We run a fleet of legged inspection robots outdoors, and build and repair them in our own workshop.
We need a high-load planetary joint module for hips and knees: motor, gearing, angle sensing and driver in one unit.

1. Output: 110 N m rated at up to 120 rpm, for a quarter of the time; 340 N m peak for a second or two; 130 rpm top speed. The rated torque must carry 28 kg on a 0.4 m link.
2. Without a break: 60 N m at 30 rpm, bolted to an aluminium link.
3. Both links bolt to the front face. Fixed link: twelve M5 on a 110 mm circle, evenly spaced, and four 4 mm dowels on the same circle, a quarter turn apart, each 8.3° from an M5. Moving link, on a 79 mm circle: four groups a quarter turn apart, with M5 screws at 18° and 36°, and a 4 mm dowel at 27°, to each side of the group's middle.
4. At most 140 mm across, 100 mm long without plugs, and 2.7 kg.
5. A 7 mm cable bundle passes through the centre.
6. Supply: 48 V, 40 A at the rated point, 100 A at peak. CAN FD in and out. The output angle is known at switch-on.
7. The joint yields when pushed, also without power. The leg has the stops; no brake. Backlash at most 15 arcmin.
8. Rain, splashes and dust. No regreasing between overhauls. Set down on its rear, it must not stand on its connectors.
9. We change the electronics from the rear with hand tools, and worn gears without scrapping the motor.
10. 500 a year, at no more than EUR 1,500 each.
11. We expect a drive maker with machining, gear cutting, grinding and assembly in house, and the usual suppliers of castings, forgings, mouldings, sheet metal, sintered and printed parts, heat treatment, plating, windings and electronics.

# The design

**What the leg asks of one joint**

28 kg on a 0.4 m link is 28 × 9.81 × 0.4 = 110 N m, so the payload is the rated torque. At 120 rpm (12.6 rad/s) it is 1,380 W. The peak puts 340 / 0.4 = 850 N on the link's end. It sizes teeth, pins and dowels, while the rated duty sizes the cooling.

I start with the ratio. Within 140 mm I can have a stator 112 mm outside and 89 mm inside, with a 15 mm stack and an air gap of 0.5 mm. One planetary stage of 8:1 would yield easily when pushed, but at 95% efficiency it asks 340 / (8 × 0.95) = 45 N m of the motor. That is 240 kPa of shear in the gap, or a stack of about 50 mm, which takes the module past 100 mm even with the gears nested in the rotor. Two stages of 5.44 and 5.11 give 27.8:1. With 91% efficiency the motor then owes 340 / (27.8 × 0.91) = 13.4 N m, or 73 kPa, which I accept for a second or two. More ratio is no help: at 130 rpm this winding already induces 37 V, and at 36:1 it would induce the whole 48 V.

The rated 4.5 N m takes 38 A rms at 0.12 N m/A. At the peak that constant gives 112 A, but the 3.6 mm stator teeth saturate. I allow up to 140 A, an estimate still to be tested.

**Fitting 27.8:1 into 100 mm**

The rotor runs inside the stator. With an outer rotor the copper would sit in the middle, and its heat would have to reach the housing through a hub. Here the stator is bonded straight into the aluminium housing, with 3 mm of metal over it under the outside flutes.

The rotor is a hollow steel cup with the input stage nested inside. Placed ahead of the motor, with the rest unchanged, that stage would push the motor back about 18 mm and make the module 105 mm long instead of 87. Nesting needs something fixed inside a turning cup, so the housing has a thin barrel that reaches into it with 0.3 mm of clearance. The barrel holds the input ring gear and the front rotor bearing, and its end wall keeps grease from the motor. During assembly it also guides the rotor, since 0.3 mm is less than the magnets' 0.5 mm gap.

The links' bolt circles fix the output bearing. M5 threads on 79 mm reach out to 84 mm, and those on 110 mm reach in to 105 mm. A catalogue crossed roller bearing of 80 × 96 cuts the first, and one of 90 × 106 cuts the second. I have one made at 86 × 102 × 8. It leaves 1.0 mm of carrier outside the link's threads and 1.5 mm of housing inside the others.

**Gears and what they bear**

The output stage has module 0.8 with 27, 42 and 111 teeth; the input stage has module 0.5 with 32, 55 and 142. Three planets share each load. At peak an output planet pin carries 340 / (3 × 0.0276) = 4,110 N, so every pin is held at both ends, pressed into its carrier and with a tail in a back plate. The output teeth see an estimated 640 MPa at the root at peak, and their life is to be tested.

Suns and planets are 16MnCr5, hobbed and case-hardened. Each sun's teeth run on as a spline into the piece next to it, so one hobbing pass cuts both. The price aim decides the ring gears. Quenched rings would go out of round and need their inner teeth ground. I broach them in 42CrMo4 already tempered to 30 HRC and leave them so. The output ring's reaction is 340 × 111 / 138 = 274 N m. Eight 4 mm dowels, half in the ring and half in the housing, take 274 / (8 × 0.051) = 670 N each.

Tooth thinning sets the backlash. The output stage gives 0.13 / 55.2 rad, or 8.1 arcmin, and the input stage adds 1.5 at the output. Other plays bring my estimate to 11.

The output carrier is 7075-T6, since it holds the moving link's threads: 340 / (0.0395 × 16) = 540 N of shear per M5. The ring in front of it is 42CrMo4, because the seal runs on it. Housing, flange and covers are 6061-T6, turned and milled from bar and tube. A die casting would still need every seat machined, and 500 a year would hardly repay the die.

**Driver, cables and weather**

One round board stands on four posts behind the motor cover. Twelve MOSFETs, two to a switch, press through silicone pads on the rear cover. A 140 A phase current crests at 198 A, or 99 A in each device, rated 162 A only at 25 °C. Two magnet rings turn beside chips on the board, which aren't in the model yet. One turns with the rotor and has its 42 poles. The other has two poles and sits on a tube fixed to the output, so it gives the joint's angle at switch-on.

The same tube carries the robot's bundle through an 8.5 mm bore. None of the module's own wires move: three phase leads and a thermistor lead pass through windows in the motor cover. The power socket and two bus sockets stand through the rear cover, inside four guard walls that end 0.9 mm beyond the tallest.

Lip seals close the output gap and the tube, an O-ring the rear cover, and foam the socket windows. The gear room is packed with 12 g of grease and breathes through the hollow output pins and sintered bronze discs.

**Putting it together, and taking it apart again**

The stator is bonded in first, then the input ring gear is pressed in from the front. The rotor and motor cover go in from the rear. The output ring gear, the finished gear train and the flange follow from the front, then the cap with its tube, and last the board and rear cover.

For a driver change, six cover screws, three phase screws, a plug and four board screws come out. For the gears, the output's encoder hub comes off the tube at the rear first. Cap and tube, gear train and both ring gears then leave through the front with the stator in place; a puller reaches behind the input ring's teeth.

**Check against the brief**

- Rated 110 N m at 120 rpm, and so 28 kg at 0.4 m: to be tested. The estimate for continuous duty is 70 N m at 30 rpm against 60, also to be tested.
- Peak 340 N m: open at a stall, where a MOSFET may overheat; otherwise to be tested. It is not available at top speed, where the shaft alone would take 4.6 kW and 90 A at 48 V is 4.3 kW.
- 130 rpm: 37 V induced against 48 V; to be tested under load.
- Link patterns: met, twelve M5 and four dowels 8.3° from them on 110 mm; sixteen M5 at 18° and 36° and eight dowels at 27° on 79 mm.
- Size: met, 124 mm of 140 across the rear rim's segments and 87 mm of 100 long.
- Mass: estimated at 2.4 kg; to be weighed.
- Cable bundle: met, 8.5 mm bore for 7 mm.
- Supply: about 36 A rated, and a driver limit of 90 A at the peak; both to be tested.
- CAN FD and angle at switch-on: sockets and magnets are in place, the chips still to be drawn and tested.
- Yielding without power: nothing locks, but the effort is to be tested.
- Backlash: 11 arcmin calculated; to be measured.
- Rain, dust and grease life: to be tested, once the unsealed power and bus connectors have a hood or give way to sealed ones.
- Standing clear of its connectors: met with the plugs pulled out, by 0.9 mm; a plug left in the power socket stands out past the walls. If the buyer sets it down so, which is still to be asked, they must grow.
- Repair: met for the driver, both ring gears and the gear train. The input sun is bonded into the motor shaft, so changing it means taking out the rotor and fitting a new shaft; stator, cup and magnets are kept.
- Price: not costed yet against EUR 1,500. Unquenched broached rings, hobbed splines and the absence of casting dies serve it.

Some weak spots stay open. The output bearing and its seal are made to order, so spares need stock. The bearing has 0.04 mm of play on its aluminium journal until the joint warms; whether its clamping holds it must be worked out. A joint stalled at peak may put 29 W into one MOSFET, and its pad alone then rises 1.2 mm / (6 W/m K × 64 mm²) × 29 W = 90 K, so stalls must be short. On a housing at 80 °C that makes 170 °C, past the usual 150 °C: it needs a thinner pad or more MOSFETs. There is no dump resistor: over 57 V the bridge shorts the winding, and the joint brakes itself instead of yielding freely, with a torque I have yet to calculate. Where the seal's lip rubs, the steel output ring cannot count on its black zinc and relies on grease against rust; it needs a stainless or hard-chromed track.

design.py (build123d, millimetres) builds the pieces and their assembly, and ends with product, the parts list, where each made piece names the folder of its shop programs. Its other words: bodies: what moves as one, the first standing still; joins: how the copies of a body hold; joints: a tree, each at 0 in the pose drawn; flexible: thin and springy; couples: gears, screws, belts and cables; cables: drawn only; order: each copy with the way it comes from, and how far; show: about six seconds of the product at work; stands: false if it is held, hung or bolted down; mounted: what a wall, door or bench holds; planet: wheels on a carrier; part_of: the larger machine; carries: the load of its use; yearly: how many are made in a year; spec: the ratings, loads, sizes and flows of such a product; drives: what moves each axis; tools: tool points with their payload; tolerances: datums, sizes and fits that matter, by piece. Part 1 of 2:

FILE: design.py
"""High-load planetary joint module: 48 V frameless motor, two planetary stages (27.8:1), crossed roller output, two encoders, driver.

A station is a distance behind the front face. Each turned piece has z = 0 at its own front face and z toward the output.
Angles run anticlockwise from the right, seen from the output side.
"""
from collections import namedtuple
from math import acos, cos, degrees, pi, radians, sin, tan

from build123d import *


# A turned body: its front station, the steps (diameter, to station) outside and inside, chamfers other than EDGE (one size, or radial and axial),
# and grooves (diameter, from station, width, "in" or "out").
Turned = namedtuple("Turned", "front outside inside chamfers grooves", defaults=((), {}, ()))
# A set of like holes, drilled from a station toward the rear (way 1) or the front (way -1). d is the drilled or reamed size,
# tap is (thread, depth), mouth the diameter of a 90 degree chamfer or countersink, counterbore is (diameter, depth).
Holes = namedtuple("Holes", "name places station way d depth mouth tap reamed counterbore", defaults=(0, None, False, None))
# Involute teeth. For inner teeth this is the broach that cuts them, so its tip is their root and its thinning is negative.
Gear = namedtuple("Gear", "module teeth tip root thinning")


def polar(radius, angle):
    return (radius * cos(radians(angle)), radius * sin(radians(angle)))


def circle(radius, count, first=0, offsets=(0,)):
    return [polar(radius, first + 360 / count * k + offset) for k in range(count) for offset in offsets]


# Fits and standards
EDGE = 0.3
PRESS = 0.04
DOWEL_SEAT, DOWEL_PLAY = 0.995, 0.03  # of its diameter in the piece that grips it, and the play in one that slides over it
BEARING_FIT, SEAT_PLAY = 0.01, 0.01  # k5 to m5 on shafts, G6 in bores
ROLLER_PLAY, JOURNAL_PLAY = 0.02, 0.04  # round the crossed roller bearing and inside it; the aluminium journal fills its play 40 K warmer
NIP = 0.03  # on the crossed roller bearing's races, within 0.01: the output ring and the ring gear are ground to each measured stack
RING_FIT, HUB_FIT = 0.08, 0.02  # the input ring gear in aluminium, tight up to 110 C; the steel encoder hub on the shaft
NEEDLE_PLAY, PIN_PLAY = 0.01, 0.03
TUBE_FLOAT = 1  # ahead of the tube bearing's outer ring, which slides in the motor shaft: rotor and output are each located by their own bearing
PIN_SHORT = 0.1  # a back plate seats on its carrier's posts, clear of the pins' shoulders
PILOT_PLAY, COVER_PLAY = 0.04, 0.09
SPIGOT_PLAY = 0.01  # of the motor cover, which lines up the rotor's bearings; as cut, before the bonded stator opens the housing's bore
GLUE_PLAY, SHANK_PLAY = 0.05, 0.03
PRESSURE_ANGLE = 20
DRILL_POINT = 118
PITCH = {2: 0.4, 2.5: 0.45, 3: 0.5, 4: 0.7, 5: 0.8}
REAM_STOCK, REAM_SHORT = 0.2, 0.7
SNAP_THICK, SNAP_WIDE, SNAP_GROOVE = 1.2, 1.75, 1.3  # snap rings SW and SB
WASHER = 0.5
FLAT_HEAD = {2.5: (5, 1.5, 1.5), 3: (6, 1.7, 2), 4: (8, 2.3, 2.5)}  # DIN 7991: across, high, key
SUNK = 0.05
SINK = {d: round(d + 2 * (high + SUNK), 1) for d, (_, high, _) in FLAT_HEAD.items()}
PLATE_HEAD, PLATE_SINK, PLATE_SUNK = (8.6, 2.48, 2.5), 9.4, 0.22  # ISO 10642 M4

# Outside
BODY_D = 120
FLANGE_D, FLANGE_BORE = 118.5, 95
RING_D, RING_BORE, RING_THICK = 91, 71, 2.5
CAP_D, BORE_D = 32.4, 8.5
FIXED_R, SCREW_AT, MOUNT_AT, DOWEL_AT = 55, 85, 96.7, 75
SMALL_R, SMALL_AT, DOT_R, DOT_AT = 50.5, 91, 57, 101.5
OUTPUT_AT = 81  # the first planet pin
LINK_R, RING_SCREW_R, CAP_SCREW_R, PAIR_AT = 39.5, 40, 13.3, -30
PAIR_HALF, GROUP_AT, GROUP_STEP = 7, 27, 9
PLUG_D, PLUG_THICK, PLUG_EDGE = 15, 2, 0.15
POCKET_IN, POCKET_OUT, POCKET_SPAN, POCKET_DEEP, POCKET_CORNER, POCKET_BLEND, POCKET_EDGE = 20.2, 31.6, 70, 6, 3.2, 3, 0.3
FLUTES, FLUTE_AT, FLUTE_FROM, FLUTE_TO, FLUTE_WIDE, FLUTE_DEEP, FLUTE_BLEND, FLUTE_SLANT = 36, 3, 12, 46, 5.8, 1, 1.5, 13
COVER_D, RIM_D, RIM_AT = 119.5, 124, 50.5
RIM_SEGMENTS = [(-22.5, -16), (-10.5, 10.5), (16, 22.5)]
RIM_LUGS = (89, 96, 104, 118)  # from and to; the second runs on into a segment
SIDE_SCREWS, SIDE_SCREW_AT, SIDE_THREAD, SIDE_HOLE = 12, 172, 2.5, 2.7
SIDE_SINK = SINK[SIDE_THREAD]
DOME_D, DOME_BORE, SEAL_BOSS_D = 97, 94, 20
GUARDS, GUARD_D, GUARD_BORE, GUARD_GAP, GUARD_END = 4, 87, 83, 40, 5  # walls that stand higher than the sockets; cables leave between them

# Stations
CARRIER_FACE = 0.5
HOUSING_FRONT, HOUSING_REAR = 8, 53
SIDE_SCREW_STATION = 49.8
COVER_SEAM, RIM_FRONT, RIM_REAR = 55.5, 57, 60
ROLLER_FRONT, ROLLER_REAR = 3.5, 11.5
CAP_SEAT, CAP_FLOOR, TUBE_FRONT = 4, 5.5, 1.5
NOSE_FRONT, NOSE_REAR = 8, 12  # the output sun's bearing
OUT_FLOOR, OUT_POSTS, OUT_PLATE_REAR = 13, 27, 31
COLLAR_REAR, COLLAR_FLOOR, WEB_FRONT, WEB_REAR = 17.5, 17.7, 27.2, 28.7
IN_HUB, IN_FACE, IN_FLOOR, IN_POSTS, IN_PLATE_REAR = 27.5, 31.5, 35.5, 44.5, 47.5
BOSS_FRONT, WALL_FRONT, WALL_REAR = 44.8, 48.2, 49.6  # the wall between gears and motor
STACK_FRONT, STACK_REAR, END_TURN = 32.5, 47.5, 2.7
CUP_FRONT, COMB_REAR, CUP_FLOOR, CUP_WEB, CUP_REAR = 32, 34, 50.3, 51.8, 52.8
SHAFT_FRONT, SPLINE_END, SHAFT_FLANGE, SHAFT_REAR = 45, 48.5, 55.8, 65
FRONT_BEARING, REAR_BEARING, SPRING_FRONT, SPRING_REAR = 45.6, 56.8, 60.8, 61.4  # the rotor's; pressed flat, the spring is its rear stop
COVER_FLOOR, BAY_FLOOR, NOTCH_FLOOR, COVER_LAND, COVER_BOSS = 52.7, 54.2, 58, 60.5, 62.3
HUB_DISC, ROTOR_CODE_FRONT, OUTPUT_CODE_FRONT = 62.8, 63.7, 67.7
BOARD_FRONT, BOARD_REAR, DOME_FLOOR, DOME_REAR, TUBE_REAR, LENGTH = 67.5, 69.1, 71.2, 73, 75.2, 87

# Bearings and seals: bore, outside, width
ROLLER = (86, 102, ROLLER_REAR - ROLLER_FRONT)
B6704, B6702, B6700 = (20, 27, 4), (15, 21, 4), (10, 15, 4)
OUT_NEEDLES, IN_NEEDLES = (14, 18, 13), (6, 9, 8)
FRONT_SEAL, REAR_SEAL = (RING_D, 97, 2.5), (10, 15, 3)
FRONT_SEAL_STATION = 0.8
ORING_BORE, ORING_CORD, ORING_GROOVE, ORING_DEEP = 102, 1.5, 2, 1.15
LIP_BORE = 25  # of the shoulders that carry the rotor bearings' outer rings
SPRING_BORE, SPRING_D, SPRING_THICK, SPRING_HIGH, WAVES = 23.5, 26.8, 0.3, 0.9, 3  # 1.6 high when free, 22 N at 0.6


def outer_teeth(module, teeth, thinning):
    return Gear(module, teeth, module * (teeth + 2), module * (teeth - 2.5), thinning)


def inner_teeth(module, teeth, thinning):
    return Gear(module, teeth, module * (teeth + 2.5), module * (teeth - 2.2), -thinning)


# Gears
OUT_SUN, OUT_PLANET, OUT_RING = outer_teeth(0.8, 27, 0.03), outer_teeth(0.8, 42, 0.03), inner_teeth(0.8, 111, 0.04)
IN_SUN, IN_PLANET, IN_RING = outer_teeth(0.5, 32, 0.025), outer_teeth(0.5, 55, 0.025), inner_teeth(0.5, 142, 0.025)
OUT_SPLINE = OUT_SUN._replace(tip=22.2, thinning=OUT_SUN.thinning + 0.01)  # tight on tips and flanks
IN_SPLINE = IN_SUN._replace(tip=16.5, thinning=0)
PLANETS = 3
OUT_ORBIT = OUT_SUN.module * (OUT_SUN.teeth + OUT_PLANET.teeth) / 2
IN_ORBIT = IN_SUN.module * (IN_SUN.teeth + IN_PLANET.teeth) / 2
OUT_RATIO, IN_RATIO = 1 + OUT_RING.teeth / OUT_SUN.teeth, 1 + IN_RING.teeth / IN_SUN.teeth
OUT_BAY_D, IN_BAY_D = 37, 30  # the room for a planet between a carrier's posts
OUT_PIN_END, IN_PIN_END = 12, 5  # pressed into the carriers
OUT_PIN_TAIL, IN_PIN_TAIL = 8, 4  # in the back plates
TAIL_RELIEF = 0.5  # a half-round groove at the root of the output pin's tail, for the quench and the wheel
OUT_SEAT_D, IN_SEAT_D, IN_KNURL = 96, 75, 3
BARREL_D, BARREL_BORE, BARREL_FLOOR_D, BOSS_D = 78.4, 75.4, 73, 31
SUN_BORE, SUN_SHANK, TUBE_D = 11.3, 14, 10.8

# Motor and encoders
STATOR_D, STATOR_BORE, SLOTS, TOOTH_WIDE, YOKE = 112, 89, 36, 3.6, 2.5
POLES, MAGNET_SPAN, MAGNET_CORNER, ROTOR_D, BAND = 42, 7.2, 0.5, 88, 0.1
CUP_D, CUP_BORE, CUP_PILOT = 83, 79, 22  # the cup passes 0.3 from the barrel, which so guides the magnets into their 0.5 air gap
COMB_D, NOTCH_PLAY, NOTCH_CORNER = 85, 0.15, 0.8  # a notch places each magnet; its play is in degrees
MAGNET_BORE, MAGNET_D = CUP_D + GLUE_PLAY, ROTOR_D - 2 * BAND - GLUE_PLAY
KEY_R, KEY_AT, KEY_D, KEY_LONG, KEY_FRONT = 56.2, 130, 2, 6, 43.5  # one dowel clocks the stator and the motor cover in the housing
KEY_SLOT = (8, KEY_D + 0.1, 2.2)
THERMISTOR_AT, THERMISTOR_SIZE = 221, (2, 2, 3)
SPIGOT_D, SPIGOT_BORE = 115, 107.6
# The rotor's ring gives 58 by 69 mT at its sensor. The output's, behind the rotor ring's steel hub, adds 0.7 there and gives 105 by 26 at its own.
ROTOR_CODE, OUTPUT_CODE = (40, 46, 2), (12, 18, 3)
ROTOR_SENSOR_R, OUTPUT_SENSOR_R = 23.5, 12
BAY_IN, BAY_STEP, BAY_OUT, BAY_CORNER, POST_SPAN = 20.5, 38.5, 45, 3.5, 10  # the motor cover's room for the capacitors, between the posts' bosses
WINDOW_IN, WINDOW_OUT, WINDOW_AT, WINDOW_SPAN = 38, 49.5, -38, 32  # one for each phase lead; angles from its terminal
NOTCH_AT, NOTCH_SPAN = -10, 40  # the way to each terminal's screw
LEAD_D, LEAD_R, LEAD_AT = 4, 45.3, -41

# Driver board
BOARD_D, BOARD_HOLE, POST_R, POST_HOLE, POST_ANGLES = 92, 19, 42, 2.7, (30, 120, 180, 300)
PHASE_ANGLES = (0, 90, 270)  # a half bridge lies at each; its places are given for the first
SWITCH_XS, HIGH_Y, LOW_Y = (26.5, 35.5), 9, -9  # two MOSFETs side by side make a switch
MOSFET_SIZE = (8, 8, 0.9)
PAD_SIZE, PAD_CORNER = (18, 9, 1.5), 1  # one on each switch, squeezed 20%
TERMINAL_FACE, TERMINAL_SIZE, TERMINAL_AXIS, TERMINAL_PITCH, TERMINAL_PIN_HOLE = 40.5, (7, 8, 8.5), 4.5, 2.54, 1.6
TERMINAL_X = TERMINAL_FACE - TERMINAL_SIZE[0] / 2
LUG_D, LUG_HOLE, LUG_THICK, LUG_NECK, LUG_LONG, LUG_BARREL = 8, 4.3, 1, 8, 14, 5.6  # DIN 46234 4-6
POWER_AT, POWER_SIZE, POWER_PITCH, POWER_PIN_HOLE = (-31, 0), (10.2, 20.8, 17), 10.9, 4.5  # XT90
BUS_AT, BUS_SIZE = [(-28, 20), (-28, -20)], (4.3, 7, 4.3)  # JST GH, 3 ways; the latches face the middle of the cover
SENSOR_AT, SENSOR_SOCKET, SENSOR_NOSE, SENSOR_GRIP = (-38, -16), (4, 5.8, 4.3), 3, 2.7  # JST GH, 2 ways; its plug lies at the board's rim
SOCKET_PLAY, SOCKET_CORNER = 0.8, 1.5
GASKET_HALF, GASKET_THICK, GASKET_CORNER = [(-39.2, 15), (-33.5, 27), (-22.5, 27)], 3, 2  # closes the socket windows against the board, squeezed 30%

# Hole patterns
FLANGE_SCREWS = circle(FIXED_R, 12, SCREW_AT)
MOUNTS = circle(FIXED_R, 12, MOUNT_AT)  # the fixed link: 12 x M5 on PCD 110
FLANGE_DOWELS = circle(FIXED_R, 4, DOWEL_AT)
RING_SCREWS = circle(RING_SCREW_R, 4, PAIR_AT, (-PAIR_HALF, PAIR_HALF))
LINK_THREADS = circle(LINK_R, 4, PAIR_AT, [g * GROUP_AT + s * GROUP_STEP for g in (-1, 1) for s in (-1, 1)])  # the moving link: 16 x M5 on PCD 79
LINK_DOWELS = circle(LINK_R, 4, PAIR_AT, (-GROUP_AT, GROUP_AT))
CAP_SCREWS = circle(CAP_SCREW_R, 4, PAIR_AT)
OUT_PINS, IN_PINS = circle(OUT_ORBIT, PLANETS), circle(IN_ORBIT, PLANETS)
OUT_PLATE_SCREWS, OUT_PLATE_DOWELS = circle(30, PLANETS, 60, (-11, 11)), circle(23, PLANETS, 60)
IN_PLATE_SCREWS, IN_PLATE_DOWELS = circle(22.2, PLANETS, 52), circle(22.2, PLANETS, 68)
GEAR_DOWEL_ANGLES = [DOWEL_AT + 30 * k for k in range(12) if k % 3]  # between the threads
GEAR_DOWELS = [polar(ROLLER[1] / 2, angle) for angle in GEAR_DOWEL_ANGLES]  # half in the output ring gear and half in the housing
CUP_SCREWS = circle(14.7, 6)
COVER_SCREWS = circle(55.5, 6, SIDE_SCREW_AT - 180 / SIDE_SCREWS)  # outside the O-ring, between the side screws
POSTS = [polar(POST_R, angle) for angle in POST_ANGLES]
SIDE_ANGLES = [SIDE_SCREW_AT + 360 / SIDE_SCREWS * k for k in range(SIDE_SCREWS)]
BAYS = [(start + POST_SPAN / 2, end - POST_SPAN / 2) for start, end in zip(POST_ANGLES, POST_ANGLES[1:] + (POST_ANGLES[0] + 360,))]
RIM_EDGES = sorted({*RIM_LUGS} ^ {RIM_AT + quarter + angle for quarter in range(0, 360, 90) for segment in RIM_SEGMENTS for angle in segment})
RIM_GAPS = list(zip(RIM_EDGES[1::2], RIM_EDGES[2::2] + [RIM_EDGES[0] + 360]))
SOCKETS = [(POWER_AT, POWER_SIZE), *[(place, BUS_SIZE) for place in BUS_AT]]


def tapped(name, places, station, way, thread, depth):
    pitch = PITCH[thread]
    return Holes(name, places, station, way, thread - pitch, depth + 1.6 * pitch, thread + 0.4, (thread, depth))


def reamed(name, places, station, way, d, depth, chamfer=EDGE):
    return Holes(name, places, station, way, d, depth, d + 2 * chamfer, reamed=True)


# The turned bodies and their holes
HOUSING = Turned(HOUSING_FRONT, [(BODY_D, HOUSING_REAR)],
                 [(ROLLER[1] + ROLLER_PLAY, COLLAR_FLOOR), (OUT_SEAT_D, OUT_POSTS - WASHER), (92, WEB_FRONT), (BARREL_BORE, WEB_REAR),
                  (STATOR_D - 1, STACK_FRONT), (STATOR_D + GLUE_PLAY, STACK_REAR), (SPIGOT_D, HOUSING_REAR)],
                 {(BODY_D, HOUSING_FRONT): 0.7, (BARREL_BORE, WEB_REAR): 0})
# The housing's barrel reaches into the rotor cup; its end wall and the sealed bearing in its boss keep the grease from the motor
BARREL = Turned(WEB_REAR, [(BARREL_D, WALL_REAR)],
                [(BARREL_BORE, IN_FLOOR + WASHER), (IN_SEAT_D, IN_POSTS - WASHER), (BARREL_FLOOR_D, WALL_FRONT), (B6704[1] + SEAT_PLAY, WALL_REAR)],
                {(BARREL_D, WEB_REAR): 0, (BARREL_BORE, WEB_REAR): 0, (IN_SEAT_D, IN_FLOOR + WASHER): (0.2, 0.6), (B6704[1] + SEAT_PLAY, WALL_FRONT): 0})
BOSS = Turned(BOSS_FRONT, [(BOSS_D, WALL_FRONT)], [(LIP_BORE, FRONT_BEARING), (B6704[1] + SEAT_PLAY, WALL_FRONT)],
              {(BOSS_D, BOSS_FRONT): 0, (BOSS_D, WALL_FRONT): 0, (B6704[1] + SEAT_PLAY, WALL_FRONT): 0})
HOUSING_HOLES = [tapped("flange screws", FLANGE_SCREWS, HOUSING_FRONT, 1, 3, 6.5),
                 tapped("mounting threads", MOUNTS, HOUSING_FRONT, 1, 5, 9.5),
                 reamed("flange dowels", FLANGE_DOWELS, HOUSING_FRONT, 1, 4 * DOWEL_SEAT, 7),  # leaves 5 of the flange's holes to the link's dowels
                 Holes("stator dowel", [polar(KEY_R, KEY_AT)], HOUSING_REAR, -1, KEY_D + GLUE_PLAY, HOUSING_REAR - KEY_FRONT)]

FLANGE = Turned(0, [(FLANGE_D, HOUSING_FRONT)], [(FLANGE_BORE, FRONT_SEAL_STATION), (FRONT_SEAL[1], ROLLER_FRONT + NIP), (ROLLER[1] + ROLLER_PLAY, HOUSING_FRONT)],
                {(FLANGE_D, 0): 0.4})
FLANGE_HOLES = [Holes("screw holes", FLANGE_SCREWS, 0, 1, 3.4, 8.5, 7.4, counterbore=(7, 1.5)),
                Holes("mounting holes", MOUNTS, 0, 1, 5.3, 8.5, 5.8),
                reamed("dowel holes", FLANGE_DOWELS, 0, 1, 4 + DOWEL_PLAY, 8.5, 0.45),
                Holes("small holes", circle(SMALL_R, 6, SMALL_AT), 0, 1, 2, 1, 2.3),
                Holes("index dot", [polar(DOT_R, DOT_AT)], 0, 1, 1, 0.4)]

RING = Turned(0, [(RING_D, ROLLER_FRONT + NIP)], [(RING_BORE, RING_THICK), (ROLLER[0] + 0.4, ROLLER_FRONT + NIP)], {(RING_D, 0): (1, 1.8), (RING_BORE, 0): 0.1})
RING_HOLES = [Holes("screw holes", RING_SCREWS, 0, 1, 4.5, 3, SINK[4]),
              Holes("link screw holes", LINK_THREADS, 0, 1, 5.2, 3),
              Holes("link dowel holes", LINK_DOWELS, 0, 1, 4.2, 3)]

CARRIER = Turned(CARRIER_FACE, [(RING_BORE - PILOT_PLAY, RING_THICK), (ROLLER[0] - JOURNAL_PLAY, ROLLER_REAR), (90, OUT_FLOOR), (71, OUT_POSTS)],
                 [(CAP_D + 0.1, CAP_SEAT), (B6702[1], NOSE_REAR), (19, OUT_FLOOR), (36, OUT_POSTS)], {(RING_BORE - PILOT_PLAY, CARRIER_FACE): 0, (CAP_D + 0.1, CARRIER_FACE): 0.15})
CARRIER_HOLES = [tapped("ring screws", RING_SCREWS, RING_THICK, 1, 4, 7),
                 tapped("link threads", LINK_THREADS, RING_THICK, 1, 5, 7),
                 reamed("link dowels", LINK_DOWELS, RING_THICK, 1, 4, 5),
                 tapped("cap screws", CAP_SCREWS, CAP_SEAT, 1, 2, 5.5),
                 reamed("pin bores", OUT_PINS, OUT_FLOOR, -1, OUT_PIN_END, 13),
                 tapped("back plate screws", OUT_PLATE_SCREWS, OUT_POSTS, -1, 4, 9.5),
                 reamed("back plate dowels", OUT_PLATE_DOWELS, OUT_POSTS, -1, 4 * DOWEL_SEAT, 6.2)]
CAP = Turned(CARRIER_FACE, [(CAP_D, CAP_SEAT), (B6702[1] - PILOT_PLAY, NOSE_FRONT)], [(BORE_D, TUBE_FRONT), (10, CAP_FLOOR), (18.8, NOSE_FRONT)],
             {(CAP_D, CARRIER_FACE): 0.15, (BORE_D, CARRIER_FACE): 0.2, (BORE_D, TUBE_FRONT): 0})
CAP_HOLES = [Holes("screw holes", CAP_SCREWS, CARRIER_FACE, 1, 2.4, 4, counterbore=(4.3, 2.2))]

# Hidden turned bodies
TUBE = Turned(TUBE_FRONT, [(10 + PRESS, CAP_FLOOR + 0.5), (TUBE_D, REAR_BEARING), (B6700[0], TUBE_REAR)], [(BORE_D, TUBE_REAR)],
              {(BORE_D, TUBE_FRONT): 0.1, (BORE_D, TUBE_REAR): 0.1, (B6700[0], TUBE_REAR): (0.45, 1.25)})  # 20 degrees lead the seal's lip on
OUT_PLATE = Turned(OUT_POSTS, [(BARREL_BORE - 1, OUT_PLATE_REAR)], [(31, OUT_PLATE_REAR)])
OUT_PLATE_HOLES = [Holes("screw holes", OUT_PLATE_SCREWS, OUT_PLATE_REAR, -1, 4.5, 4.5, PLATE_SINK),
                   reamed("dowel holes", OUT_PLATE_DOWELS, OUT_PLATE_REAR, -1, 4 + DOWEL_PLAY, 4.5),
                   reamed("pin bores", OUT_PINS, OUT_PLATE_REAR, -1, OUT_PIN_TAIL, 4.5)]
OUT_PIN = Turned(CARRIER_FACE + PLUG_THICK,
                 [(OUT_PIN_END + PRESS, OUT_FLOOR), (OUT_NEEDLES[0] - NEEDLE_PLAY, OUT_POSTS - PIN_SHORT), (OUT_PIN_TAIL - PIN_PLAY, OUT_PLATE_REAR - 0.2)])
OUT_PIN_HOLES = [Holes("bore", [(0, 0)], OUT_PIN.front, 1, 9, 20, 9.6), Holes("vent", [(0, 0)], OUT_PLATE_REAR - 0.2, -1, 3, 8.5, 3.6)]
OUT_PIN_RELIEF = (OUT_PIN_TAIL - PIN_PLAY - 2 * TAIL_RELIEF, OUT_POSTS - PIN_SHORT + TAIL_RELIEF, TAIL_RELIEF)  # root diameter, station, radius
OUT_PLANET_BLANK = Turned(OUT_FLOOR + WASHER + 0.05, [(OUT_PLANET.tip, OUT_POSTS - WASHER - 0.05)], [(OUT_NEEDLES[1], OUT_POSTS - WASHER - 0.05)])
OUT_SUN_BLANK = Turned(CAP_FLOOR + 0.3, [(B6702[0] + BEARING_FIT, NOSE_REAR), (17, OUT_FLOOR + 0.3), (OUT_SUN.tip, IN_HUB), (OUT_SPLINE.tip + PRESS, IN_FLOOR - 0.5)],
                       [(SUN_BORE, 16), (14.5, IN_FLOOR - 0.5)], {}, [(14.4, NOSE_FRONT - SNAP_GROOVE, SNAP_GROOVE, "out")])
OUT_RING_BLANK = Turned(ROLLER_REAR, [(ROLLER[1] - 0.1, COLLAR_REAR), (OUT_SEAT_D - PILOT_PLAY, OUT_POSTS - WASHER)],
                        [(95, OUT_FLOOR + WASHER), (87.4, OUT_POSTS - WASHER)])  # the flange clamps it through the bearing's outer ring
IN_RING_BLANK = Turned(IN_FLOOR + WASHER, [(IN_SEAT_D + RING_FIT, IN_POSTS - WASHER)], [(70.1, IN_POSTS - WASHER)])  # straight knurl on its front IN_KNURL
IN_CARRIER = Turned(IN_HUB, [(28, IN_FACE), (59, IN_FLOOR), (53, IN_POSTS)], [(20.2, IN_FLOOR), (37, IN_POSTS)])
IN_CARRIER_HOLES = [reamed("pin bores", IN_PINS, IN_FLOOR, -1, IN_PIN_END, 4.5),
                    tapped("back plate screws", IN_PLATE_SCREWS, IN_POSTS, -1, 3, 6.2),
                    reamed("back plate dowels", IN_PLATE_DOWELS, IN_POSTS, -1, 3 * DOWEL_SEAT, 5.2)]
IN_PLATE = Turned(IN_POSTS, [(56, IN_PLATE_REAR)], [(BOSS_D + 1, IN_PLATE_REAR)])
IN_PLATE_HOLES = [Holes("screw holes", IN_PLATE_SCREWS, IN_PLATE_REAR, -1, 3.4, 3.5, SINK[3]),
                  reamed("dowel holes", IN_PLATE_DOWELS, IN_PLATE_REAR, -1, 3 + DOWEL_PLAY, 3.5),
                  reamed("pin bores", IN_PINS, IN_PLATE_REAR, -1, IN_PIN_TAIL, 3.5)]
IN_PIN = Turned(IN_FACE + 0.2, [(IN_PIN_END + 0.02, IN_FLOOR), (IN_NEEDLES[0] - NEEDLE_PLAY, IN_POSTS - PIN_SHORT), (IN_PIN_TAIL - PIN_PLAY, IN_PLATE_REAR - 0.2)])
IN_PLANET_BLANK = Turned(IN_FLOOR + WASHER + 0.05, [(IN_PLANET.tip, IN_POSTS - WASHER - 0.05)], [(IN_NEEDLES[1], IN_POSTS - WASHER - 0.05)])
IN_PLANET_HOLES = [Holes("lightening holes", circle(8.8, 6), IN_PLANET_BLANK.front, 1, 5, 8.5, 5.6)]
IN_SUN_BLANK = Turned(IN_FLOOR + 0.3, [(IN_SUN.tip, SHAFT_FRONT), (IN_SPLINE.tip - 0.1, SPLINE_END), (SUN_SHANK - SHANK_PLAY, 56)], [(SUN_BORE, 56)],
                      {(IN_SUN.tip, SHAFT_FRONT): 0})
SHAFT = Turned(SHAFT_FRONT, [(B6704[0] + BEARING_FIT, WALL_REAR), (CUP_PILOT - 0.02, CUP_REAR), (34.6, SHAFT_FLANGE), (22, REAR_BEARING), (B6704[0] + BEARING_FIT, SHAFT_REAR)],
               [(15.2, SPLINE_END + 2), (SUN_SHANK, REAR_BEARING - TUBE_FLOAT), (B6700[1] + SEAT_PLAY, SHAFT_REAR)], {}, [(17, SPLINE_END, 2, "in")])
SHAFT_HOLES = [tapped("cup screws", CUP_SCREWS, CUP_REAR, 1, 2.5, 4)]
CUP = Turned(CUP_FRONT, [(COMB_D, STACK_REAR + 1), (CUP_D - 1, CUP_WEB), (36, CUP_REAR)], [(CUP_BORE, CUP_FLOOR), (CUP_PILOT, CUP_REAR)], {},
             [(CUP_D, COMB_REAR, STACK_REAR - COMB_REAR, "out")])
CUP_HOLES = [Holes("screw holes", CUP_SCREWS, CUP_FLOOR, 1, 2.7, 3, SINK[2.5]), Holes("lightening holes", circle(29, 8), CUP_FLOOR, 1, 17, 2)]
MOTOR_COVER = Turned(STACK_REAR + 0.2, [(SPIGOT_D - SPIGOT_PLAY, HOUSING_REAR), (COVER_D, COVER_SEAM), (DOME_BORE - COVER_PLAY, COVER_LAND), (BOSS_D, COVER_BOSS)],
                     [(SPIGOT_BORE, COVER_FLOOR), (38, SHAFT_FLANGE + 0.7), (B6704[1] + SEAT_PLAY, SPRING_REAR), (LIP_BORE, COVER_BOSS)])
MOTOR_COVER_HOLES = [tapped("rear cover screws", COVER_SCREWS, COVER_SEAM, -1, 2.5, 4.2), tapped("board posts", POSTS, COVER_LAND, -1, 2.5, 5.5)]
REAR_COVER = Turned(COVER_SEAM, [(COVER_D, RIM_FRONT), (RIM_D, RIM_REAR), (DOME_D, DOME_REAR), (GUARD_D, LENGTH)],
                    [(DOME_BORE, DOME_FLOOR), (REAR_SEAL[1], DOME_FLOOR + REAR_SEAL[2]), (11, TUBE_REAR), (GUARD_BORE, LENGTH)], {(DOME_D, DOME_REAR): 1})
REAR_COVER_HOLES = [Holes("screw holes", COVER_SCREWS, COVER_SEAM, 1, 2.9, 5, 3.3)]
ROTOR_HUB = Turned(SPRING_FRONT, [(22.2, HUB_DISC), (ROTOR_CODE[1], ROTOR_CODE_FRONT), (ROTOR_CODE[0] - GLUE_PLAY, ROTOR_CODE_FRONT + ROTOR_CODE[2])],
                   [(B6704[0] + BEARING_FIT - HUB_FIT, SHAFT_REAR - 0.5), (38, ROTOR_CODE_FRONT + ROTOR_CODE[2])])
OUTPUT_HUB = Turned(REAR_BEARING + B6700[2], [(11.8, OUTPUT_CODE_FRONT - 1), (15, OUTPUT_CODE_FRONT), (OUTPUT_CODE[0] - GLUE_PLAY, OUTPUT_CODE_FRONT + OUTPUT_CODE[2])],
                    [(B6700[0] + GLUE_PLAY, OUTPUT_CODE_FRONT + OUTPUT_CODE[2])])


def rear_of(body):
    return body.outside[-1][1]


def contour(body, side):
    """(radius, z) along the outside (side 1) or the inside (side -1), front to rear, with the standing edges chamfered."""
    steps = body.outside if side > 0 else body.inside
    if not steps:
        return [(0, 0), (0, body.front - rear_of(body))]
    points, start = [], body.front
    for k, (d, end) in enumerate(steps):
        for station, neighbour, way in ((start, k - 1, 1), (end, k + 1, -1)):
            rise = side * (d - steps[neighbour][0]) / 2 if 0 <= neighbour < len(steps) else 1
            size = body.chamfers.get((d, station), min(EDGE, round(rise / 4, 1), round((end - start) / 3, 1)))
            across, along = size if isinstance(size, tuple) else (size, size)
            z = body.front - station
            points += [(d / 2 - side * across, z), (d / 2, z - way * along)][::way] if across > 0 else [(d / 2, z)]
        start = end
    return list(dict.fromkeys((round(r, 6), round(z, 6)) for r, z in points))


def half_section(points):
    with BuildSketch(Plane.XZ) as section:
        with BuildLine():
            Polyline(*points, close=True)
        make_face()
    return section.sketch


def turn(body, behind=0):
    revolve(half_section([(r, z - behind) for r, z in contour(body, 1) + contour(body, -1)[::-1]]), Axis.Z)
    for d, station, width, where in body.grooves:
        z, to = body.front - station, d / 2 + (1.5 if where == "out" else -1.5)
        revolve(half_section([(d / 2, z), (to, z), (to, z - width), (d / 2, z - width)]), Axis.Z, mode=Mode.SUBTRACT)


def hole_shape(holes):
    """What one hole takes away, from z = 0 downward."""
    steps = [(holes.d, holes.depth)]
    if holes.reamed:
        steps.append((holes.d - REAM_STOCK, holes.depth + REAM_SHORT))
    steps = [step for step in (holes.counterbore, holes.tap) if step] + steps
    points, depth = [(0, 0)], 0
    if holes.mouth:
        points.append((holes.mouth / 2, 0))
        depth = (holes.mouth - steps[0][0]) / 2
    for d, to in steps:
        points += [(d / 2, -depth), (d / 2, -to)]
        depth = to
    with BuildPart() as shape:
        revolve(half_section(points + [(0, -depth - steps[-1][0] / 2 / tan(radians(DRILL_POINT / 2)))]), Axis.Z)
    return shape.part


def drill(body, sets):
    cuts = []
    for holes in sets:
        shape = hole_shape(holes)
        cuts += [Location((x, y, body.front - holes.station), (0 if holes.way > 0 else 180, 0, 0)) * shape for x, y in holes.places]
    add(cuts, mode=Mode.SUBTRACT)


def radial(radius, angle, z):
    return Rot(0, 0, angle) * Location((radius, 0, z), (0, 90, 0))


def side_places(body, radius):
    return [radial(radius, angle, body.front - SIDE_SCREW_STATION) for angle in SIDE_ANGLES]


def flanks(gear):
    """The points of each flank in turn, anticlockwise; the first tooth lies on +x."""
    pitch_r, alpha = gear.module * gear.teeth / 2, radians(PRESSURE_ANGLE)
    half = (pi * gear.module / 2 - gear.thinning) / 2 / pitch_r + tan(alpha) - alpha
    radii = [(gear.root + (gear.tip - gear.root) * k / 5) / 2 for k in range(6)]
    rolls = [acos(min(1, pitch_r * cos(alpha) / r)) for r in radii]
    flank = [(r, degrees(half - tan(roll) + roll)) for r, roll in zip(radii, rolls)]
    return [[polar(r, 360 / gear.teeth * k - way * angle) for r, angle in flank[::way]] for k in range(gear.teeth) for way in (1, -1)]


def toothed(gear):
    lines = flanks(gear)
    edges = [edge for a, b in zip(lines, lines[1:] + lines[:1]) for edge in (Edge.make_spline([Vector(p) for p in a]), Edge.make_line(a[-1], b[0]))]
    return Face(Wire(edges))


def hob(gear, body):
    extrude(toothed(gear._replace(tip=gear.tip + 0.1)), rear_of(body) - body.front + 1, both=True, mode=Mode.INTERSECT)


def broach(gear, depth):
    extrude(toothed(gear), depth, both=True, mode=Mode.SUBTRACT)


def sector(inner, outer, span, corner=0, z=0):
    """Part of a ring, centred on +x."""
    with BuildSketch(Plane.XY.offset(z)) as shape:
        with BuildLine():
            arcs = [CenterArc((0, 0), r, -span / 2, span) for r in (inner, outer)]
            Line(arcs[0] @ 0, arcs[1] @ 0)
            Line(arcs[0] @ 1, arcs[1] @ 1)
        make_face()
        if corner:
            fillet(shape.vertices(), corner)
    return shape.sketch


def annulus(inner, outer, z):
    with BuildSketch(Plane.XY.offset(z)) as shape:
        Circle(outer)
        Circle(inner, mode=Mode.SUBTRACT)
    return shape.sketch


def magnet_notch():
    return sector(CUP_D / 2, COMB_D / 2 + 2, MAGNET_SPAN + NOTCH_PLAY, NOTCH_CORNER)


def cover_bay(start, end, z=0):
    return sector(BAY_STEP - 2 * BAY_CORNER, BAY_OUT, end - start, BAY_CORNER, z)


def lead_window(z=0):
    return sector(WINDOW_IN, WINDOW_OUT, WINDOW_SPAN, BAY_CORNER, z)


def screw_notch(z=0):
    return sector(BAY_OUT - BAY_CORNER - 1, DOME_BORE / 2 + BAY_CORNER + 1, NOTCH_SPAN, BAY_CORNER, z)


def flute_corners():
    """Centres of the blend at the four corners of the flute on +x."""
    reach = (FLUTE_BLEND**2 - (FLUTE_BLEND - FLUTE_DEEP) ** 2) ** 0.5
    long, wide = (FLUTE_TO - FLUTE_FROM) / 2 - reach, FLUTE_WIDE / 2 - reach
    x, z = BODY_D / 2 - FLUTE_DEEP + FLUTE_BLEND, HOUSING_FRONT - (FLUTE_FROM + FLUTE_TO) / 2
    return [(x, across * wide - along * long * tan(radians(FLUTE_SLANT)), z + along * long) for across, along in ((-1, 1), (-1, -1), (1, -1), (1, 1))]


def flute_shape():
    with BuildPart() as shape:
        extrude(Face(Wire.make_polygon(flute_corners())), 2, dir=(1, 0, 0))
        offset(amount=FLUTE_BLEND, kind=Kind.ARC)
    return shape.part


def pocket_shape():
    with BuildPart() as shape:
        extrude(sector(POCKET_IN, POCKET_OUT, POCKET_SPAN, POCKET_CORNER), POCKET_DEEP, dir=(0, 0, -1))
        fillet(shape.edges().group_by(Axis.Z)[0], POCKET_BLEND)
    return shape.part


def planet_bays(body, places, diameter, floor):
    with Locations([(x, y, body.front - floor) for x, y in places]):
        Cylinder(diameter / 2, rear_of(body) - floor, align=BELOW, mode=Mode.SUBTRACT)


BELOW, ABOVE = (Align.CENTER, Align.CENTER, Align.MAX), (Align.CENTER, Align.CENTER, Align.MIN)


# Made pieces
def make_housing():
    flute = flute_shape()
    with BuildPart() as housing:
        for body in (HOUSING, BARREL, BOSS):
            turn(body, body.front - HOUSING_FRONT)
        with Locations(GEAR_DOWELS):
            Hole((4 + DOWEL_PLAY) / 2, COLLAR_FLOOR - HOUSING_FRONT)
        with PolarLocations(0, FLUTES, FLUTE_AT):
            add(flute, mode=Mode.SUBTRACT)
        drill(HOUSING, HOUSING_HOLES)
        with Locations(side_places(HOUSING, BODY_D / 2 + 0.5)):
            CounterSinkHole(SIDE_HOLE / 2, SIDE_SINK / 2 + 0.5, 4, 90)
    return housing.part


def make_front_flange():
    with BuildPart() as flange:
        turn(FLANGE)
        drill(FLANGE, FLANGE_HOLES)
    return flange.part


def make_output_ring():
    with BuildPart() as ring:
        turn(RING)
        drill(RING, RING_HOLES)
    return ring.part


def make_output_carrier():
    pocket = pocket_shape()
    with BuildPart() as carrier:
        turn(CARRIER)
        planet_bays(CARRIER, OUT_PINS, OUT_BAY_D, OUT_FLOOR)
        with PolarLocations(0, PLANETS, 180 / PLANETS):
            add(pocket, mode=Mode.SUBTRACT)
        chamfer(carrier.edges(Select.LAST).group_by(Axis.Z)[-1], POCKET_EDGE)
        with Locations(OUT_PINS):
            CounterSinkHole(PLUG_D / 2, PLUG_D / 2 + PLUG_EDGE, PLUG_THICK, 90)
        drill(CARRIER, CARRIER_HOLES)
    return carrier.part


def make_centre_cap():
    with BuildPart() as cap:
        turn(CAP)
        drill(CAP, CAP_HOLES)
    return cap.part


def make_centre_tube():
    with BuildPart() as tube:
        turn(TUBE)
    return tube.part


def make_output_back_plate():
    with BuildPart() as plate:
        turn(OUT_PLATE)
        drill(OUT_PLATE, OUT_PLATE_HOLES)
    return plate.part


def make_output_pin():
    root, station, radius = OUT_PIN_RELIEF
    with BuildPart() as pin:
        turn(OUT_PIN)
        with Locations((0, 0, OUT_PIN.front - station)):
            Torus(root / 2 + radius, radius, mode=Mode.SUBTRACT)
        drill(OUT_PIN, OUT_PIN_HOLES)
    return pin.part


def make_output_planet():
    with BuildPart() as planet:
        turn(OUT_PLANET_BLANK)
        hob(OUT_PLANET, OUT_PLANET_BLANK)
    return planet.part


def make_output_sun():
    with BuildPart() as sun:
        turn(OUT_SUN_BLANK)
        hob(OUT_SUN, OUT_SUN_BLANK)
    return sun.part


def make_output_ring_gear():
    with BuildPart() as gear:
        turn(OUT_RING_BLANK)
        with Locations(GEAR_DOWELS):
            Hole((4 + DOWEL_PLAY) / 2)
        broach(OUT_RING, OUT_POSTS - ROLLER_REAR)
    return gear.part


def make_input_ring_gear():
    with BuildPart() as gear:
        turn(IN_RING_BLANK)
        broach(IN_RING, IN_POSTS - IN_FLOOR)
    return gear.part


def make_input_carrier():
    with BuildPart() as carrier:
        turn(IN_CARRIER)
        planet_bays(IN_CARRIER, IN_PINS, IN_BAY_D, IN_FLOOR)
        drill(IN_CARRIER, IN_CARRIER_HOLES)
        broach(OUT_SPLINE, IN_POSTS - IN_HUB)
    return carrier.part


def make_input_back_plate():
    with BuildPart() as plate:
        turn(IN_PLATE)
        drill(IN_PLATE, IN_PLATE_HOLES)
    return plate.part


def make_input_pin():
    with BuildPart() as pin:
        turn(IN_PIN)
    return pin.part


def make_input_planet():
    with BuildPart() as planet:
        turn(IN_PLANET_BLANK)
        drill(IN_PLANET_BLANK, IN_PLANET_HOLES)
        hob(IN_PLANET, IN_PLANET_BLANK)
    return planet.part


def make_input_sun():
    with BuildPart() as sun:
        turn(IN_SUN_BLANK)
        hob(IN_SUN, IN_SUN_BLANK)
    return sun.part


def make_motor_shaft():
    with BuildPart() as shaft:
        turn(SHAFT)
        drill(SHAFT, SHAFT_HOLES)
        broach(IN_SPLINE, SPLINE_END - SHAFT_FRONT + 1)
    return shaft.part


def make_rotor_cup():
    notch = magnet_notch()
    with BuildPart() as cup:
        turn(CUP)
        with BuildSketch(), PolarLocations(0, POLES):
            add(notch)
        extrude(amount=CUP_FRONT - COMB_REAR, mode=Mode.SUBTRACT)
        drill(CUP, CUP_HOLES)
    return cup.part


def make_motor_cover():
    land = MOTOR_COVER.front - COVER_LAND
    bays = [annulus(BAY_IN, BAY_STEP, land), *(cover_bay(start, end, land).rotate(Axis.Z, (start + end) / 2) for start, end in BAYS)]
    window, notch = lead_window(land), screw_notch(land)
    with BuildPart() as cover:
        turn(MOTOR_COVER)
        for bay in bays:
            extrude(bay, COVER_LAND - BAY_FLOOR, dir=(0, 0, 1), mode=Mode.SUBTRACT)
        for angle in PHASE_ANGLES:
            extrude(window.rotate(Axis.Z, angle + WINDOW_AT), -land, dir=(0, 0, 1), mode=Mode.SUBTRACT)
            extrude(notch.rotate(Axis.Z, angle + NOTCH_AT), COVER_LAND - NOTCH_FLOOR, dir=(0, 0, 1), mode=Mode.SUBTRACT)
        with PolarLocations(KEY_R, 1, KEY_AT):
            Box(*KEY_SLOT, align=BELOW, mode=Mode.SUBTRACT)
        drill(MOTOR_COVER, MOTOR_COVER_HOLES)
        with Locations(side_places(MOTOR_COVER, SPIGOT_D / 2)):
            Hole(SIDE_THREAD / 2, 4.5)
    return cover.part


def socket_windows():
    with BuildSketch() as windows:
        for place, (wide, high, _) in SOCKETS:
            with Locations(place):
                RectangleRounded(wide + 2 * SOCKET_PLAY, high + 2 * SOCKET_PLAY, SOCKET_CORNER)
    return windows.sketch


def make_rear_cover():
    windows, back = socket_windows(), COVER_SEAM - DOME_REAR
    recess = annulus(SEAL_BOSS_D / 2, GUARD_BORE / 2, back)
    with BuildPart() as cover:
        turn(REAR_COVER)
        extrude(recess, TUBE_REAR - DOME_REAR, dir=(0, 0, -1), mode=Mode.SUBTRACT)
        with BuildSketch(Plane.XY.offset(back)), PolarLocations(0, GUARDS, 180 / GUARDS):  # gaps between the guards
            SlotArc(Edge.make_circle((GUARD_D + GUARD_BORE) / 4, start_angle=-GUARD_GAP / 2, end_angle=GUARD_GAP / 2), 2 * GUARD_END)
        extrude(amount=DOME_REAR - LENGTH, mode=Mode.SUBTRACT)
        for start, end in RIM_GAPS:
            gap = sector(BODY_D / 2, RIM_D / 2 + 2, end - start, SOCKET_CORNER)
            extrude(gap.rotate(Axis.Z, (start + end) / 2), RIM_REAR - COVER_SEAM, dir=(0, 0, -1), mode=Mode.SUBTRACT)
        with BuildSketch():  # O-ring groove
            Circle((ORING_BORE + ORING_CORD + ORING_GROOVE) / 2)
            Circle((ORING_BORE + ORING_CORD - ORING_GROOVE) / 2, mode=Mode.SUBTRACT)
        extrude(amount=-ORING_DEEP, mode=Mode.SUBTRACT)
        with BuildSketch(Plane.XY.offset(back)):  # socket windows
            add(windows)
        extrude(amount=DOME_REAR - DOME_FLOOR, mode=Mode.SUBTRACT)
        drill(REAR_COVER, REAR_COVER_HOLES)
    return cover.part


def make_rotor_encoder_hub():
    with BuildPart() as hub:
        turn(ROTOR_HUB)
    return hub.part


def make_output_encoder_hub():
    with BuildPart() as hub:
        turn(OUTPUT_HUB)
    return hub.part


def make_driver_board():
    with BuildPart() as board:
        with BuildSketch():
            Circle(BOARD_D / 2)
            Circle(BOARD_HOLE / 2, mode=Mode.SUBTRACT)
            with Locations(POSTS):
                Circle(POST_HOLE / 2, mode=Mode.SUBTRACT)
            with Locations(POWER_AT), GridLocations(0, POWER_PITCH, 1, 2):
                Circle(POWER_PIN_HOLE / 2, mode=Mode.SUBTRACT)
            with Locations([polar(TERMINAL_X, angle) for angle in PHASE_ANGLES]), GridLocations(TERMINAL_PITCH, TERMINAL_PITCH, 3, 3):
                Circle(TERMINAL_PIN_HOLE / 2, mode=Mode.SUBTRACT)
        extrude(amount=BOARD_REAR - BOARD_FRONT)
    return board.part


def make_thermal_pad():
    with BuildPart() as pad:
        with BuildSketch():
            RectangleRounded(*PAD_SIZE[:2], PAD_CORNER)
        extrude(amount=PAD_SIZE[2])
    return pad.part


def make_socket_gasket():
    windows = socket_windows()
    with BuildPart() as gasket:
        with BuildSketch() as outline:
            Polygon(*GASKET_HALF[::-1], *((x, -y) for x, y in GASKET_HALF), align=None)
            fillet(outline.vertices(), GASKET_CORNER)
            add(windows, mode=Mode.SUBTRACT)
        extrude(amount=GASKET_THICK)
    return gasket.part


# Bought pieces
def make_sleeve(bore, outside, width, edge=0):
    with BuildPart() as sleeve:
        Cylinder(outside / 2, width, align=BELOW)
        Hole(bore / 2)
        if edge:
            chamfer(sleeve.edges().filter_by(GeomType.CIRCLE), edge)
    return sleeve.part


def make_pin_plug():
    with BuildPart() as plug:
        Cylinder((PLUG_D - GLUE_PLAY) / 2, PLUG_THICK, align=BELOW)
        chamfer(plug.edges().filter_by(GeomType.CIRCLE), PLUG_EDGE)
    return plug.part


def make_wave_spring():
    swing = (SPRING_HIGH - SPRING_THICK) / 2
    rims = [Edge.make_spline([Vector(*polar(d / 2, angle), swing * sin(radians(WAVES * angle)) + SPRING_THICK / 2) for angle in range(5, 360, 5)])
            for d in (SPRING_BORE, SPRING_D)]
    with BuildPart() as spring:
        add(Solid.extrude(Face.make_surface_from_curves(*rims), (0, 0, -SPRING_THICK)))
    return spring.part


def make_races(bore, outside, width, share=0.32):
    wall = (outside - bore) * share
    return make_sleeve(bore, bore + wall, width, 0.2), make_sleeve(bore + wall + 0.1, outside, width, 0.2)

def make_ball_races(bore, outside, width):
    rings = []
    for ring, play, mode in zip(make_races(bore, outside, width), (0, 0.05), (Mode.ADD, Mode.SUBTRACT)):
        with BuildPart() as race:
            add(ring)
            with Locations((0, 0, -width / 2)):
                Torus((bore + outside) / 4, (outside - bore) / 8 + play, mode=mode)
        rings.append(race.part)
    return rings


def make_needle_cage(bore, outside, width, needles):
    d, middle = (outside - bore) / 2, (outside + bore) / 4
    with BuildPart() as cage:
        Cylinder(middle + d / 4, width - 0.3, align=BELOW)
        Hole(middle - d / 4)
        with Locations((0, 0, -1.2)), PolarLocations(middle + 0.01, needles):
            Cylinder(d / 2 - 0.01, width - 2.7, align=BELOW)
    return cage.part


def make_lip_seal(bore, outside, width):
    """The closed face is in front, and the lip points to the rear."""
    r, big = bore / 2, outside / 2
    with BuildPart() as seal:
        revolve(half_section([(r + 0.4, 0), (big - EDGE, 0), (big, -EDGE), (big, -width), (big - 0.9, -width), (big - 0.9, -0.9), (r + 1.1, -0.9),
                              (r + 0.7, 0.2 - width), (r, 0.2 - width), (r, 0.9 - width)]), Axis.Z)
    return seal.part


def make_o_ring():
    with BuildPart() as ring:
        Torus((ORING_BORE + ORING_CORD) / 2, ORING_CORD / 2)
    return ring.part


def make_snap_ring(bore):
    with BuildPart() as ring:
        extrude(sector(bore / 2, bore / 2 + SNAP_WIDE, 335), SNAP_THICK, dir=(0, 0, -1))
    return ring.part


def make_dowel(d, length):
    with BuildPart() as dowel:
        Cylinder(d / 2, length, align=ABOVE)
        chamfer(dowel.edges().filter_by(GeomType.CIRCLE), d / 10)
    return dowel.part


def hexagon(across_flats, z=0):
    with BuildSketch(Plane.XY.offset(z)) as shape:
        RegularPolygon(across_flats / 2, 6, major_radius=False)
    return shape.sketch


def make_cap_screw(d, length, head, high, key):
    with BuildPart() as screw:
        revolve(half_section([(0, high), (head / 2 - 0.25, high), (head / 2, high - 0.25), (head / 2, 0), (d / 2, 0),
                              (d / 2, d / 10 - length), (0.4 * d, -length), (0, -length)]), Axis.Z)
        extrude(hexagon(key, high), -1.3, mode=Mode.SUBTRACT)
    return screw.part


def make_flat_screw(d, length, head=None):
    across, high, key = head or FLAT_HEAD[d]
    r = across / 2
    with BuildPart() as screw:
        revolve(half_section([(0, 0), (r, 0), (r, r - d / 2 - high), (d / 2, -high), (d / 2, d / 10 - length), (0.4 * d, -length), (0, -length)]), Axis.Z)
        extrude(hexagon(key), -0.45 * d, mode=Mode.SUBTRACT)
    return screw.part


def make_board_post():
    with BuildPart() as post:
        extrude(hexagon(4.5), BOARD_FRONT - COVER_LAND)
        Cylinder(1.25, 5, align=BELOW)
        with Locations((0, 0, BOARD_FRONT - COVER_LAND)):
            Cylinder(1.25, 5, align=BELOW, mode=Mode.SUBTRACT)
    return post.part


def make_stator_core():
    shoe = sector(STATOR_BORE / 2, STATOR_BORE / 2 + 0.9, 8)
    with BuildPart() as core:
        with BuildSketch():
            Circle(STATOR_D / 2)
            Circle(STATOR_D / 2 - YOKE, mode=Mode.SUBTRACT)
            with PolarLocations((STATOR_D + STATOR_BORE) / 4, SLOTS):
                Rectangle((STATOR_D - STATOR_BORE) / 2 - 1, TOOTH_WIDE)
            with PolarLocations(0, SLOTS):
                add(shoe)
        extrude(amount=STACK_FRONT - STACK_REAR)
        chamfer(core.edges().filter_by(GeomType.CIRCLE).group_by(SortBy.RADIUS)[-1], 0.2)
        with Locations(polar(KEY_R, KEY_AT)):
            Hole((KEY_D + GLUE_PLAY) / 2)
    return core.part


def make_stator_winding():
    stack = STACK_REAR - STACK_FRONT
    with BuildPart() as winding:
        planes = [Plane((*polar(STATOR_BORE / 2 + 1.1, angle), -stack / 2), (0, 0, 1), (*polar(1, angle), 0)) for angle in range(0, 360, 360 // SLOTS)]
        with BuildSketch(*planes):
            RectangleRounded(stack + 2 * END_TURN - 0.4, 7.2, 2.5)
            Rectangle(stack, TOOTH_WIDE, mode=Mode.SUBTRACT)
        extrude(amount=7.2)
        z = -stack - END_TURN  # the ring of connections between the coils
        revolve(half_section([(45, z), (52, z), (52, z + 1), (45, z + 1)]), Axis.Z)
    return winding.part


def make_magnet():
    with BuildPart() as magnet:
        extrude(sector(MAGNET_BORE / 2, MAGNET_D / 2, MAGNET_SPAN), STACK_REAR - STACK_FRONT, dir=(0, 0, -1))
        chamfer(magnet.edges().filter_by(Axis.Z).group_by(Axis.X)[0], MAGNET_CORNER)
    return magnet.part


def make_block(size):
    with BuildPart() as block:
        Box(*size, align=ABOVE)
    return block.part


def keyed_nose(size, tight=0):
    """The mating section at a lying socket's mouth, which faces +x; one cut corner is the key."""
    long, wide, high = size
    with BuildSketch(Plane((long / 2, 0, high / 2), (0, 1, 0), (1, 0, 0))) as nose:
        Rectangle(wide - 1.4 + tight, high - 1.4 + tight)
        chamfer(nose.vertices().sort_by_distance((wide, high))[0], high / 5)
    return nose.sketch


def make_lying_socket(size, depth):
    with BuildPart() as socket:
        Box(*size, align=ABOVE)
        extrude(keyed_nose(size), -depth, mode=Mode.SUBTRACT)
    return socket.part


def make_plug(size, depth, grip):
    with BuildPart() as plug:
        with Locations(((size[0] + grip) / 2, 0, 0.2)):
            Box(grip, size[1], size[2] - 0.4, align=ABOVE)
        extrude(keyed_nose(size, PRESS), -depth)
    return plug.part


def make_phase_terminal():
    with BuildPart() as terminal:
        Box(*TERMINAL_SIZE, align=ABOVE)
        with Locations(radial(0, 0, TERMINAL_AXIS)):
            Hole(2)
    return terminal.part


def make_phase_lug():
    """It lies on z = 0, and its barrel points to -y."""
    with BuildPart() as lug:
        with BuildSketch():
            Circle(LUG_D / 2)
            Rectangle(LUG_BARREL - 1, LUG_NECK + 1, align=(Align.CENTER, Align.MAX))
            Circle(LUG_HOLE / 2, mode=Mode.SUBTRACT)
        extrude(amount=LUG_THICK)
        with BuildSketch(Plane.XZ.offset(LUG_NECK)), Locations((0, LUG_THICK + 0.1 - LUG_BARREL / 2)):
            Circle(LUG_BARREL / 2)
            Circle(LUG_BARREL / 2 - LUG_THICK, mode=Mode.SUBTRACT)
        extrude(amount=LUG_LONG - LUG_NECK)
    return lug.part


def make_power_socket():
    wide, long, high = POWER_SIZE
    with BuildPart() as socket:
        with BuildSketch() as shell:
            Rectangle(wide, long)
            chamfer(shell.vertices().group_by(Axis.Y)[0], 2.5)  # the key
        extrude(amount=-high)
        with BuildSketch(Plane.XY.offset(-high)):
            add(shell.sketch)
            offset(amount=-0.7, kind=Kind.INTERSECTION)
        extrude(amount=8, mode=Mode.SUBTRACT)
        with Locations([(0, way * POWER_PITCH / 2, 8 - high) for way in (-1, 1)]):
            Cylinder(2.25, 7, align=BELOW)
    return socket.part


def make_bus_socket():
    with BuildPart() as socket:
        Box(*BUS_SIZE, align=BELOW)
        with Locations((-0.3, 0, -BUS_SIZE[2])):
            Box(2.6, 5.2, 3.3, align=ABOVE, mode=Mode.SUBTRACT)
        with Locations((-0.6, 0, -1)), GridLocations(0, 1.25, 1, 3):
            Box(0.6, 0.3, 2.5, align=BELOW)
    return socket.part


# Placing
def at(station, angle=0, place=(0, 0)):
    """On the module's axis at that station, turned by angle, then moved to place."""
    return Location((0, station, BODY_D / 2), (90, 0, 0)) * Rot(0, 0, angle) * Pos(*place)


def point(station, angle=0, place=(0, 0)):
    return [round(v, 4) for v in at(station, angle, place).position]


def heading(angle, outward, around, rearward=0):
    """A direction at that angle, from its parts along the radius, anticlockwise and along the axis."""
    (x, z), (u, w) = polar(outward, angle), polar(around, angle + 90)
    return [round(x + u, 6), rearward, round(z + w, 6)]


def sun_angle(carrier, sun, planet, ring):
    """The turn of a sun whose teeth mesh with planets that mesh with the fixed ring."""
    return (carrier + (180 * (planet.teeth + 1) + ring.teeth * carrier) / sun.teeth) % (360 / sun.teeth)


def planet_places(station, carrier, orbit, planet, ring):
    angles = [carrier + 360 / PLANETS * k for k in range(PLANETS)]
    return [at(station, angle, (orbit, 0)) * Rot(0, 0, -angle * ring.teeth / planet.teeth) for angle in angles]


INPUT_AT = sun_angle(OUTPUT_AT, OUT_SUN, OUT_PLANET, OUT_RING)
ROTOR_AT = sun_angle(INPUT_AT, IN_SUN, IN_PLANET, IN_RING)
OVER = Rot(180, 0, 0)

if __name__ == "__main__":
    plug, out_pin, out_planet, in_pin, in_planet = make_pin_plug(), make_output_pin(), make_output_planet(), make_input_pin(), make_input_planet()
    roller_inner, roller_outer = make_races(*ROLLER, share=0.5)
    rotor_inner, rotor_outer = make_ball_races(*B6704)
    sun_inner, sun_outer = make_ball_races(*B6702)
    tube_inner, tube_outer = make_ball_races(*B6700)
    out_needles, in_needles = make_needle_cage(*OUT_NEEDLES, 16), make_needle_cage(*IN_NEEDLES, 10)
    out_washer, in_washer = make_sleeve(14.1, 20, WASHER), make_sleeve(6.1, 12, WASHER)
    flange_screw, cap_screw = make_cap_screw(3, 12, 6, 1.5, 2), make_cap_screw(2, 6, 3.8, 2, 1.5)
    cover_screw, board_screw = make_cap_screw(2.5, 8, 4.5, 2.5, 2), make_cap_screw(2.5, 6, 5, 1.3, 1.5)
    ring_screw, out_plate_screw = make_flat_screw(4, 8), make_flat_screw(4, 12, PLATE_HEAD)
    in_plate_screw, phase_screw = make_flat_screw(3, 8), make_cap_screw(4, 8, 7, 2.8, 2.5)
    side_screw, cup_screw = make_flat_screw(2.5, 6), make_flat_screw(2.5, 5)
    dowel, gear_dowel, in_dowel = make_dowel(4, 10), make_dowel(4, 6), make_dowel(3, 8)
    terminal, lug = make_phase_terminal(), make_phase_lug()
    magnet, post, mosfet, bus_socket, pad = make_magnet(), make_board_post(), make_block(MOSFET_SIZE), make_bus_socket(), make_thermal_pad()

    assembly = Compound(children=[
        at(HOUSING.front) * make_housing(),  # Housing-1
        at(FLANGE.front) * make_front_flange(),  # Front flange-1
        *[at(FLANGE_HOLES[0].counterbore[1], 0, p) * flange_screw for p in FLANGE_SCREWS],  # Flange screw
        *[at(HOUSING_FRONT + HOUSING_HOLES[2].depth, 0, p) * dowel for p in FLANGE_DOWELS],  # Flange dowel
        at(FRONT_SEAL_STATION) * make_lip_seal(*FRONT_SEAL),  # Output seal-1
        at(ROLLER_FRONT) * roller_outer,  # Output bearing outer ring-1
        at(ROLLER_FRONT) * roller_inner,  # Output bearing inner ring-1
        at(CARRIER.front, OUTPUT_AT) * make_output_carrier(),  # Output carrier-1
        at(RING.front, OUTPUT_AT) * make_output_ring(),  # Output ring-1
        *[at(RING.front + SUNK, OUTPUT_AT, p) * ring_screw for p in RING_SCREWS],  # Output ring screw
        *[at(CARRIER_FACE, OUTPUT_AT, p) * plug for p in OUT_PINS],  # Pin plug
        at(CAP.front, OUTPUT_AT) * make_centre_cap(),  # Centre cap-1
        *[at(CAP.front + CAP_HOLES[0].counterbore[1], OUTPUT_AT, p) * cap_screw for p in CAP_SCREWS],  # Cap screw
        at(TUBE.front) * make_centre_tube(),  # Centre tube-1
        *[at(OUT_PIN.front, OUTPUT_AT, p) * out_pin for p in OUT_PINS],  # Output pin
        *[at(s, OUTPUT_AT, p) * out_washer for s in (OUT_FLOOR, OUT_POSTS - WASHER) for p in OUT_PINS],  # Output thrust washer
        *[at(OUT_PLANET_BLANK.front + 0.1, OUTPUT_AT, p) * out_needles for p in OUT_PINS],  # Output needle cage
        *[p * out_planet for p in planet_places(OUT_PLANET_BLANK.front, OUTPUT_AT, OUT_ORBIT, OUT_PLANET, OUT_RING)],  # Output planet
        at(OUT_PLATE.front, OUTPUT_AT) * make_output_back_plate(),  # Output back plate-1
        *[at(OUT_PLATE_REAR - PLATE_SUNK, OUTPUT_AT, p) * OVER * out_plate_screw for p in OUT_PLATE_SCREWS],  # Output plate screw
